We need a stoppered cuvette for small samples, for labs that run UV-visible spectrophotometers on things like purified DNA, where every drop counts. They want a reading from 1 mL or less even with the highest beam, and results that compare directly with a normal cell. So the light path is the standard 10 mm, within 0.02, and it has to pass light down to 220 nm. The body is the standard 12.5 mm square, to drop into sprung pockets 12.65 to 13 mm wide and up to 40 mm deep. The pocket's spring presses with up to 10 N. Beams are at most 3 mm wide and 5 mm high, centred 8.5, 15 or 20 mm above the pocket floor. Over the pocket there's room for 15 x 15 mm, and the lid closes 65 mm above the floor.

People fill it with ordinary 200 µL and 1 mL pipettes. It gets water, ethanol, acetone, bleach and most acids, and is autoclaved open at 121 °C. Closed, it's used at bench temperature. Turned upside down for 10 minutes it mustn't lose any water. Closing should take no more than 20 N, and opening a pull between 2 and 15 N, so it neither drops out nor needs a tool.

We'd sell about 3,000 a year and I'd like to make them for around €45 each. Remember we're a small scientific glass workshop: there's no money for moulds, and all our optical polishing is done on flat laps.

## Design

**What the brief settles**

The section and light path are fixed, so the front and rear walls get (12.5 − 10) / 2 = 1.25 mm each. The highest beam ends at 20 + 2.5 = 22.5 mm. I want the liquid 2.5 mm higher, at 25 mm, to keep the meniscus out of the light. The loads are 10 N from the holder's spring and 20 N on the stopper. Acetone and the autoclave apply to every joint as well as to the walls.

**1. Narrow the chamber across the beam, not along it**

A plain 10 x 10 mm chamber on a 2.5 mm floor needs 10 × 10 × 22.5 = 2.25 mL to reach 25 mm. The path can't shrink, so the width must. A 4 mm slot needs 4 × 10 × 22.5 = 0.9 mL and leaves 0.5 mm on each side of a 3 mm beam. At 5 mm wide it would need 1.13 mL; at 3 mm the beam would touch both walls.

The floor is 2.5 mm thick. That puts it 3.5 mm below the lower edge of the lowest beam, and every millimetre of floor saves 40 µL of sample.

**2. Quartz glass for the whole body**

Ordinary optical glass absorbs at 220 nm, and acetone attacks the clear plastics used for cheap cells. UV-grade fused quartz passes the light and survives the solvents and the autoclave. All six body pieces are quartz, so they expand together in the furnace and the autoclave.

**3. Flat plates around the slot**

The compact alternative is one U-shaped core with the slot cut into it. Its wetted faces would stand 4 mm apart, where a flat lap can't reach. I use two side walls, a base between them and two windows across the front and rear. Every plate face that touches liquid can then be polished before joining.

- Each side wall is 10 x 45 x 4.25 mm. The 4 x 10 x 2.5 mm base sets the gap between them.
- Each window is 12.5 x 45 x 1.25 mm and covers the edges of both walls. With the spring's 10 N at mid-slot, spread over 10 mm of height, the bending moment is 10 × 4 / 4 = 10 N mm. Divided by 10 × 1.25² / 6 = 2.6 mm³, that gives 3.8 MPa, low for quartz, which breaks at roughly 50 MPa when ground.
- The outsides of the side walls stay matt. This saves polishing, which helps the €45 aim, and shows the user where to hold the cell.

**4. Fused seams, and the path lapped in one go**

Adhesive would have to survive acetone and 121 °C. Fusing polished faces directly gives clear joints, but needs optical flatness on every joint face. Low-expansion glass powder melts between plain lapped faces, which suits the cost better.

The path must not depend on two separately made walls. The walls and base are fused first, then lapped as one block to 9.98 mm. Two seams of 0.01 mm bring the path to 10.00 mm. An error of 0.02 mm is 0.02 / 10 = 0.2% of absorbance.

The price is milky seams beside the slot, two at each window. They scatter light but don't mask it, so the beam must really stay inside the 4 mm.

**5. A funnel between a round mouth and a narrow slot**

Without slopes, each side wall would leave a ledge up to 2.7 mm wide under the mouth that catches drops and pipette tips. A bevel at 30° from upright cuts 3 mm into the wall over 3 / tan 30° = 5.2 mm of height. The slot therefore runs up to 39.8 mm, far above the 25 mm fill line. The funnel opens to 10 mm and leaves a 1.25 mm rim, the same as the windows, so the piece above has an even seat all round.

**6. A separate block for the socket**

A square plug in the open top of the plates would need no extra piece, but it can't be twisted free and would have to seal in four corners. I put a 5 mm quartz block on top, with a round tapered socket ground through it. The body becomes 50 mm tall, so 10 mm stays above the deepest pocket to hold.

The socket is 9.3 mm at the top and 8.97 mm at the bottom before its edges are broken. At the top of the contact it leaves 1.6 mm of wall. A 0.5 mm lead-in guides the plug.

**7. A PTFE stopper that locks by its taper**

A quartz stopper would need a ground cone of its own. PTFE resists the same chemicals and is soft enough to fill the grain of the ground face, so one turned size suits every cell.

The taper is 1:15 on the diameter, a slope of 0.033 on the radius. I take friction between PTFE and ground quartz as 0.048 to 0.112. A 1:10 taper slopes 0.05 and would hold nothing at the low end.

- Pushed home with 15 N at a friction of 0.048, the cones press with 15 / (0.048 + 0.0333) = 184 N. The pull to release is 184 × (0.048 − 0.0333) = 2.7 N. At 0.112 it is 8.1 N.
- At the full 20 N and the lowest friction the cones press with 246 N. Over π × 9.13 × 4 = 115 mm² that is 2.1 MPa, and the hoop stress in the block is 2.1 × 9.27 / (2 × 1.62) = 6 MPa. Ground quartz breaks at roughly 50 MPa.

The plug is 0.01 mm larger than the socket at its home position, so it travels 0.01 × 15 = 0.15 mm from first touch to home. The head stands 4 mm clear of the block. Only the wedge stops the plug, and size scatter just moves the seat: 0.03 mm on the diameter moves it 0.45 mm. The 13 mm head over a 7.5 mm waist gives fingertips an edge to pull on.

**Making the pieces at 3,000 a year**

- **Side walls:** sawn from 5 mm plate, bevelled, with the inner face and bevel lapped and polished. The rest is finished matt after firing.
- **Base:** a strip lapped to the slot's width, polished on top and cut to length. Stock stays on its ends and foot until it is fused.
- **Windows:** diced from plate, both faces lapped and polished. The outer edges get 0.2 mm breaks against chipping; the inner long edges stay sharp, flush with the walls.
- **Top block:** diced, core-drilled and countersunk, the socket ground with a diamond tool, the flat faces lapped and polished.
- **Stopper:** turned from rod in one holding, head outward, and parted off at the plug's tip.

Nothing is bought finished; quartz plate, PTFE rod and glass powder come in as stock.

**Assembly**

1. Clean the quartz. Clamp the walls against the base with a 4 mm gauge near the top, bevels inward, and fire.
2. Lap the front and rear of this U together to 9.98 mm.
3. Print powder on the lapped faces, add the windows and fire with a powder that melts lower than the first.
4. Grind the sides and foot flush, break the edges, and lap the top to one plane at 45 mm.
5. Fuse on the top block, wide end of the socket up, with the lowest-melting powder.
6. Check path, transmission and tightness. Wash, and press in the stopper when the body is cold.

**Check against the brief**

- **Sample up to 1 mL:** met, 0.9 mL at the highest beam.
- **Path 10 mm within 0.02:** to be tested on each fired cell.
- **Light down to 220 nm:** to be tested; the material allows it.
- **12.65 mm pocket, 40 mm deep:** met, 0.15 mm free at 12.5 mm.
- **Spring load of 10 N:** met, 3.8 MPa in the window against roughly 50 MPa.
- **Beams at all three heights:** met, the slot is clear from 2.5 to 39.8 mm. In a 13 mm pocket the cell can sit 0.25 mm off centre, half of the 0.5 mm to spare beside the beam.
- **15 mm across, 65 mm tall:** met, 13 and 57.5 mm.
- **Pipettes:** to be tested with both tips; the narrowest part of the socket is 8.98 mm, but the 4 mm slot decides how deep a tip can go.
- **Chemicals and open autoclaving:** to be tested on the seams. Long soaks in strong acid will attack them first, so all three powders must be chosen for acid resistance before any cell is sold.
- **Upside down for 10 minutes:** to be tested.
- **Closing up to 20 N, opening 2 to 15 N:** missed for a light push. By calculation at steady temperature it opens with 2.7 to 8.1 N after a 15 N push and 10.8 N at most after 20 N. At the lowest friction, a push under about 11 N holds less than 2 N, and a loose stopper can spill acid over the hand that turns the cell upside down. Before release, the solid cone and tapered socket still in the model below must give way to a springy plug in a straight socket, whose squeeze sets the hold, with a collar below the waist to stop it on the block. The plug must let air escape until it is almost home, or the trapped air pushes it back up.
- **Holding after cooling:** missed. PTFE shrinks about 0.0011 mm per kelvin on this diameter, so 9 K takes the 0.01 mm squeeze away. The user must press the stopper home again at the working temperature. The springy plug's squeeze has to outlast this shrinkage and the creep of PTFE; its pull is to be tested new, after cooling and after long spells in the socket.
- **€45:** not costed. Matt sides, powder seams, flat plates and a turned stopper serve it. Lapping, three firings and rejects still have to be priced and timed for 3,000 a year.

There is no vent, so warming a full, closed cell can lift the stopper. This stays open: the cell needs a fill mark that leaves air under the plug, and the springy plug's hold must be worked out against the pressure.

design.py (build123d, millimetres) builds the pieces and their assembly, and ends with product, the parts list, where each made piece names the folder of its shop programs. Its other words: bodies: what moves as one, the first standing still; joins: how the copies of a body hold; joints: a tree, each at 0 in the pose drawn; holds_by: the pair that keeps a setting, or hand, or load; loose: taken away before the rest moves; order: each copy with the way it comes from, and how far; show: about six seconds of the product at work; yearly: how many are made in a year; spec: the ratings, loads, sizes and flows of such a product.

FILE: design.py
"""Semi-micro quartz cuvette, 10 mm light path, with a PTFE stopper."""
from math import radians, tan

from build123d import *


# Cell: standard cuvette, 12.5 x 12.5 x 45 with 10.00 between the windows
SIDE = 12.5
HEIGHT = 45
LIGHT_PATH = 10
SLOT_W = 4
BASE_T = 2.5
FUNNEL_W = 10
FUNNEL_ANGLE = 30  # from upright
EDGE_BREAK = 0.2
WINDOW_T = (SIDE - LIGHT_PATH) / 2
WALL_T = (SIDE - SLOT_W) / 2
RIM_T = (SIDE - FUNNEL_W) / 2
FUNNEL_H = (WALL_T - RIM_T) / tan(radians(FUNNEL_ANGLE))

# Top block and its ground socket
BLOCK_H = 5
SOCKET_D = 9.3  # at the top face
TAPER = 1 / 15  # on the diameter; slender, so that PTFE locks in it at a friction as low as 0.04
LEAD_IN = 0.5
MOUTH_Z = HEIGHT + BLOCK_H

# Stopper; heights count from the block's top face
HEAD_D = 13
HEAD_TOP = 7.5
HEAD_T = 3.5
HEAD_R = 1.2
WAIST_D = 7.5
WAIST_R = 1
SHOULDER_Z = 1.5
SHOULDER_H = 1
SHOULDER_R = 1
PLUG_L = BLOCK_H
TIP_CHAMFER = 0.5
SQUEEZE = 0.01  # on the diameter at a push of 15 N; scatter only moves the seat along the taper
SEATING = SQUEEZE / TAPER  # from first touch to home
LIFT = 12  # takes the plug well clear of the socket

STANDING = (Align.CENTER, Align.CENTER, Align.MIN)
HANGING = (Align.CENTER, Align.CENTER, Align.MAX)
LYING = (Align.CENTER, Align.MIN, Align.MIN)


def socket_r(z):
    """Radius of the socket's cone at z above the block's top face."""
    return (SOCKET_D + TAPER * z) / 2


def plug_r(z):
    return socket_r(z) + SQUEEZE / 2


def make_base():
    """Polished floor of the slot. It lies between the side walls and sets the slot's width."""
    with BuildPart() as base:
        Box(SLOT_W, LIGHT_PATH, BASE_T, align=STANDING)
    return base.part


def make_side_wall():
    """Frosted bar, lying on its outer face. Its width is the light path; the inner face and the funnel's bevel are polished."""
    with BuildPart() as wall:
        Box(LIGHT_PATH, HEIGHT, WALL_T, align=LYING)
        inner = wall.faces().sort_by(Axis.Z)[-1]
        chamfer(inner.edges().sort_by(Axis.Y)[-1], FUNNEL_H, WALL_T - RIM_T, reference=inner)
        chamfer(wall.edges().filter_by(Axis.X).group_by(Axis.Z)[0], EDGE_BREAK)
    return wall.part


def make_window():
    """Polished plate, lying on its inner face, whose edges stay sharp and flush with the side walls."""
    with BuildPart() as window:
        Box(SIDE, HEIGHT, WINDOW_T, align=LYING)
        chamfer(window.edges().filter_by_position(Axis.Z, WINDOW_T / 2, WINDOW_T), EDGE_BREAK)
    return window.part


def make_top_block():
    """Clear block with the stopper's socket. Its top face is z = 0."""
    with BuildPart() as block:
        Box(SIDE, SIDE, BLOCK_H, align=HANGING)
        chamfer(block.edges(), EDGE_BREAK)
        Cone(socket_r(-BLOCK_H), socket_r(0), BLOCK_H, align=HANGING, mode=Mode.SUBTRACT)
        throat, mouth = block.edges().filter_by(GeomType.CIRCLE).sort_by(Axis.Z)
        chamfer(mouth, LEAD_IN)
        chamfer(throat, EDGE_BREAK)
    return block.part


def stopper_section():
    """Half section of the stopper: x is the radius, y the height."""
    under_head = HEAD_TOP - HEAD_T
    head = [(HEAD_D / 2, HEAD_TOP), (HEAD_D / 2, under_head)]
    waist = [(WAIST_D / 2, under_head), (WAIST_D / 2, SHOULDER_Z + SHOULDER_H)]
    shoulder = [(plug_r(SHOULDER_Z), SHOULDER_Z)]
    tip = [(plug_r(TIP_CHAMFER - PLUG_L), TIP_CHAMFER - PLUG_L), (plug_r(-PLUG_L) - TIP_CHAMFER, -PLUG_L)]
    with BuildSketch() as section:
        Polygon((0, HEAD_TOP), *head, *waist, *shoulder, *tip, (0, -PLUG_L), align=None)
        for corners, radius in ((head, HEAD_R), (waist, WAIST_R), (shoulder, SHOULDER_R)):
            fillet([section.vertices().sort_by_distance(corner)[0] for corner in corners], radius)
    return section.sketch


def make_stopper():
    """Disc head, waist and the tapered plug that seals in the socket."""
    section = stopper_section()
    with BuildPart() as stopper:
        with BuildSketch(Plane.XZ):
            add(section)
        revolve(axis=Axis.Z)
    return stopper.part


if __name__ == "__main__":
    wall, window = make_side_wall(), make_window()
    assembly = Compound(children=[
        Location((0, 0, 0)) * make_base(),  # Base-1
        Location((-SIDE / 2, 0, 0), (90, 90, 0)) * wall,  # Side wall-1
        Location((SIDE / 2, 0, 0), (90, -90, 0)) * wall,  # Side wall-2
        Location((0, -LIGHT_PATH / 2, 0), (90, 0, 0)) * window,  # Window-1
        Location((0, LIGHT_PATH / 2, 0), (90, 180, 0)) * window,  # Window-2
        Location((0, 0, MOUTH_Z)) * make_top_block(),  # Top block-1
        Location((0, 0, MOUTH_Z)) * make_stopper(),  # Stopper-1
    ])

WALLS = ["Side wall-1", "Side wall-2"]
WINDOWS = ["Window-1", "Window-2"]
CELL = ["Base-1", *WALLS, *WINDOWS, "Top block-1"]
SEAL = ["Stopper-1", "Top block-1"]
HEAD_GRIP = [HEAD_D / 2, 0, MOUTH_Z + HEAD_TOP - HEAD_T / 2]
WALL_GRIP = [SIDE / 2, 0, HEIGHT - FUNNEL_H]

product = {
    "name": "Semi-micro quartz cuvette with PTFE stopper",
    "yearly": 3000,
    # The quartz is UV-grade fused silica; "translucent white" is clear quartz with matt sides and milky seams, and no coat
    "pieces": {
        "Base": {"folder": "base", "material": "quartz glass", "finish": "translucent white"},
        "Side wall": {"folder": "side_wall", "material": "quartz glass", "finish": "translucent white"},
        "Window": {"folder": "window", "material": "quartz glass", "finish": "clear"},
        "Top block": {"folder": "top_block", "material": "quartz glass", "finish": "clear"},
        "Stopper": {"folder": "stopper", "material": "PTFE", "finish": "#f6f4e4 plastic"},
    },
    "bodies": {"cell": CELL, "stopper": ["Stopper-1"]},
    # "weld" is low-expansion glass powder, melted between lapped faces in a furnace. The seams stay milky and scatter
    # light that misses the slot; they are 0.01 thick and drawn as part of the walls and base
    "joins": [
        *[[plate, end, "weld"] for plate in WALLS + WINDOWS for end in ("Base-1", "Top block-1")],
        *[[window, wall, "weld"] for window in WINDOWS for wall in WALLS],
    ],
    "joints": [
        {"name": "stopper", "type": "turn-slide", "on": "cell", "moves": "stopper", "at": [0, 0, MOUTH_Z],
         "axis": [0, 0, 1], "range": [0, LIFT], "loose": True, "holds_by": SEAL},
    ],
    # Three firings, each with a powder that melts lower than the last: walls and base make a U, whose faces are lapped
    # as one; the windows go on, and sides, foot and top are dressed as one; then the block goes on
    "order": [
        {"put": ["Base-1"]},
        {"put": ["Side wall-1"], "from": [-1, 0, 0], "travel": 10},
        {"put": ["Side wall-2"], "from": [1, 0, 0], "travel": 10},
        {"put": ["Window-1"], "from": [0, -1, 0], "travel": 10},
        {"put": ["Window-2"], "from": [0, 1, 0], "travel": 10},
        {"put": ["Top block-1"], "from": [0, 0, 1], "travel": 10},
        {"put": ["Stopper-1"], "from": [0, 0, 1], "travel": LIFT},
    ],
    "show": [
        {"move": {"stopper.turn": 90}, "seconds": 1},
        {"move": {"stopper.slide": LIFT}, "seconds": 2},
        {"move": {"stopper.slide": 0}, "seconds": 2},
        {"move": {"stopper.turn": 0}, "seconds": 1},
    ],
    "spec": {
        "size": [HEAD_D, HEAD_D, MOUTH_Z + HEAD_TOP],
        "grams": 15,
        "mates": [["Window-1", "cuvette"]],  # the whole fused cell forms this face
        "wetted": [*CELL, "Stopper-1"],
        "meets": ["water", "ethanol", "acetone", "bleach", "autoclave"],
        "range_c": [4, 121],  # open; closed, it is used near room temperature and reseated after cooling
        "flows": [{"of": "water", "bar": 0, "in": [0, 0, BASE_T + 1], "out": [0, 0, MOUTH_Z + HEAD_TOP + LIFT + 1],
                   "open": {"stopper.slide": LIFT}, "shut": {"stopper.slide": 0}, "bore": 3}],
        "acts": [
            {"act": "lift", "mate": "bench", "grip": "Side wall-2", "at": WALL_GRIP, "by": ["weight"],
             "curve": [[0, 0], [1, 0.15], [50, 0.15]], "source": "worked"},
            # The seated cones press with 130 N and rub at a friction of 0.08
            {"act": "ground joint open", "joint": "stopper.slide", "from": 0, "to": LIFT, "grip": "Stopper-1", "at": HEAD_GRIP,
             "hold": "Top block-1", "by": [SEAL], "curve": [[0, 6.2], [SEATING, 0.02], [LIFT, 0.02]], "source": "worked"},
            # The cell stays still and gains 1.4 g; the travel is the pipette tip's
            {"act": "hold while pipetting in", "mate": "pipette tip", "from": 0, "to": 15, "grip": "Side wall-2", "at": WALL_GRIP,
             "by": ["weight"], "curve": [[0, 0.12], [15, 0.14]], "source": "worked"},
            {"act": "ground joint close", "joint": "stopper.slide", "from": LIFT, "to": 0, "grip": "Stopper-1", "at": HEAD_GRIP,
             "hold": "Top block-1", "by": [SEAL], "curve": [[LIFT, -0.02], [SEATING, -0.02], [0, 15]], "source": "worked"},
            {"act": "load into holder", "mate": "cuvette holder", "from": 30, "to": 0, "grip": "Side wall-2", "at": WALL_GRIP,
             "by": ["spring drag"], "curve": [[30, -0.15], [22, -0.15], [20, 2.5], [18, 1.5], [0, 1.5]], "source": "usual values"},
            {"act": "take from holder", "mate": "cuvette holder", "from": 0, "to": 30, "grip": "Side wall-2", "at": WALL_GRIP,
             "by": ["spring drag"], "curve": [[0, 2.2], [1, 1.8], [20, 1.8], [22, 0.15], [30, 0.15]], "source": "usual values"},
            # Opened again for emptying: once the plug slips round, the wedge lifts it off its seat within 4 degrees and it lies loose
            {"act": "twist stopper free", "joint": "stopper.turn", "from": 0, "to": 90, "grip": "Stopper-1", "at": HEAD_GRIP,
             "hold": "Top block-1", "by": [SEAL], "curve": [[0, 0], [1, 44], [5, 0.2], [90, 0.2]], "source": "worked"},
        ],
    },
}
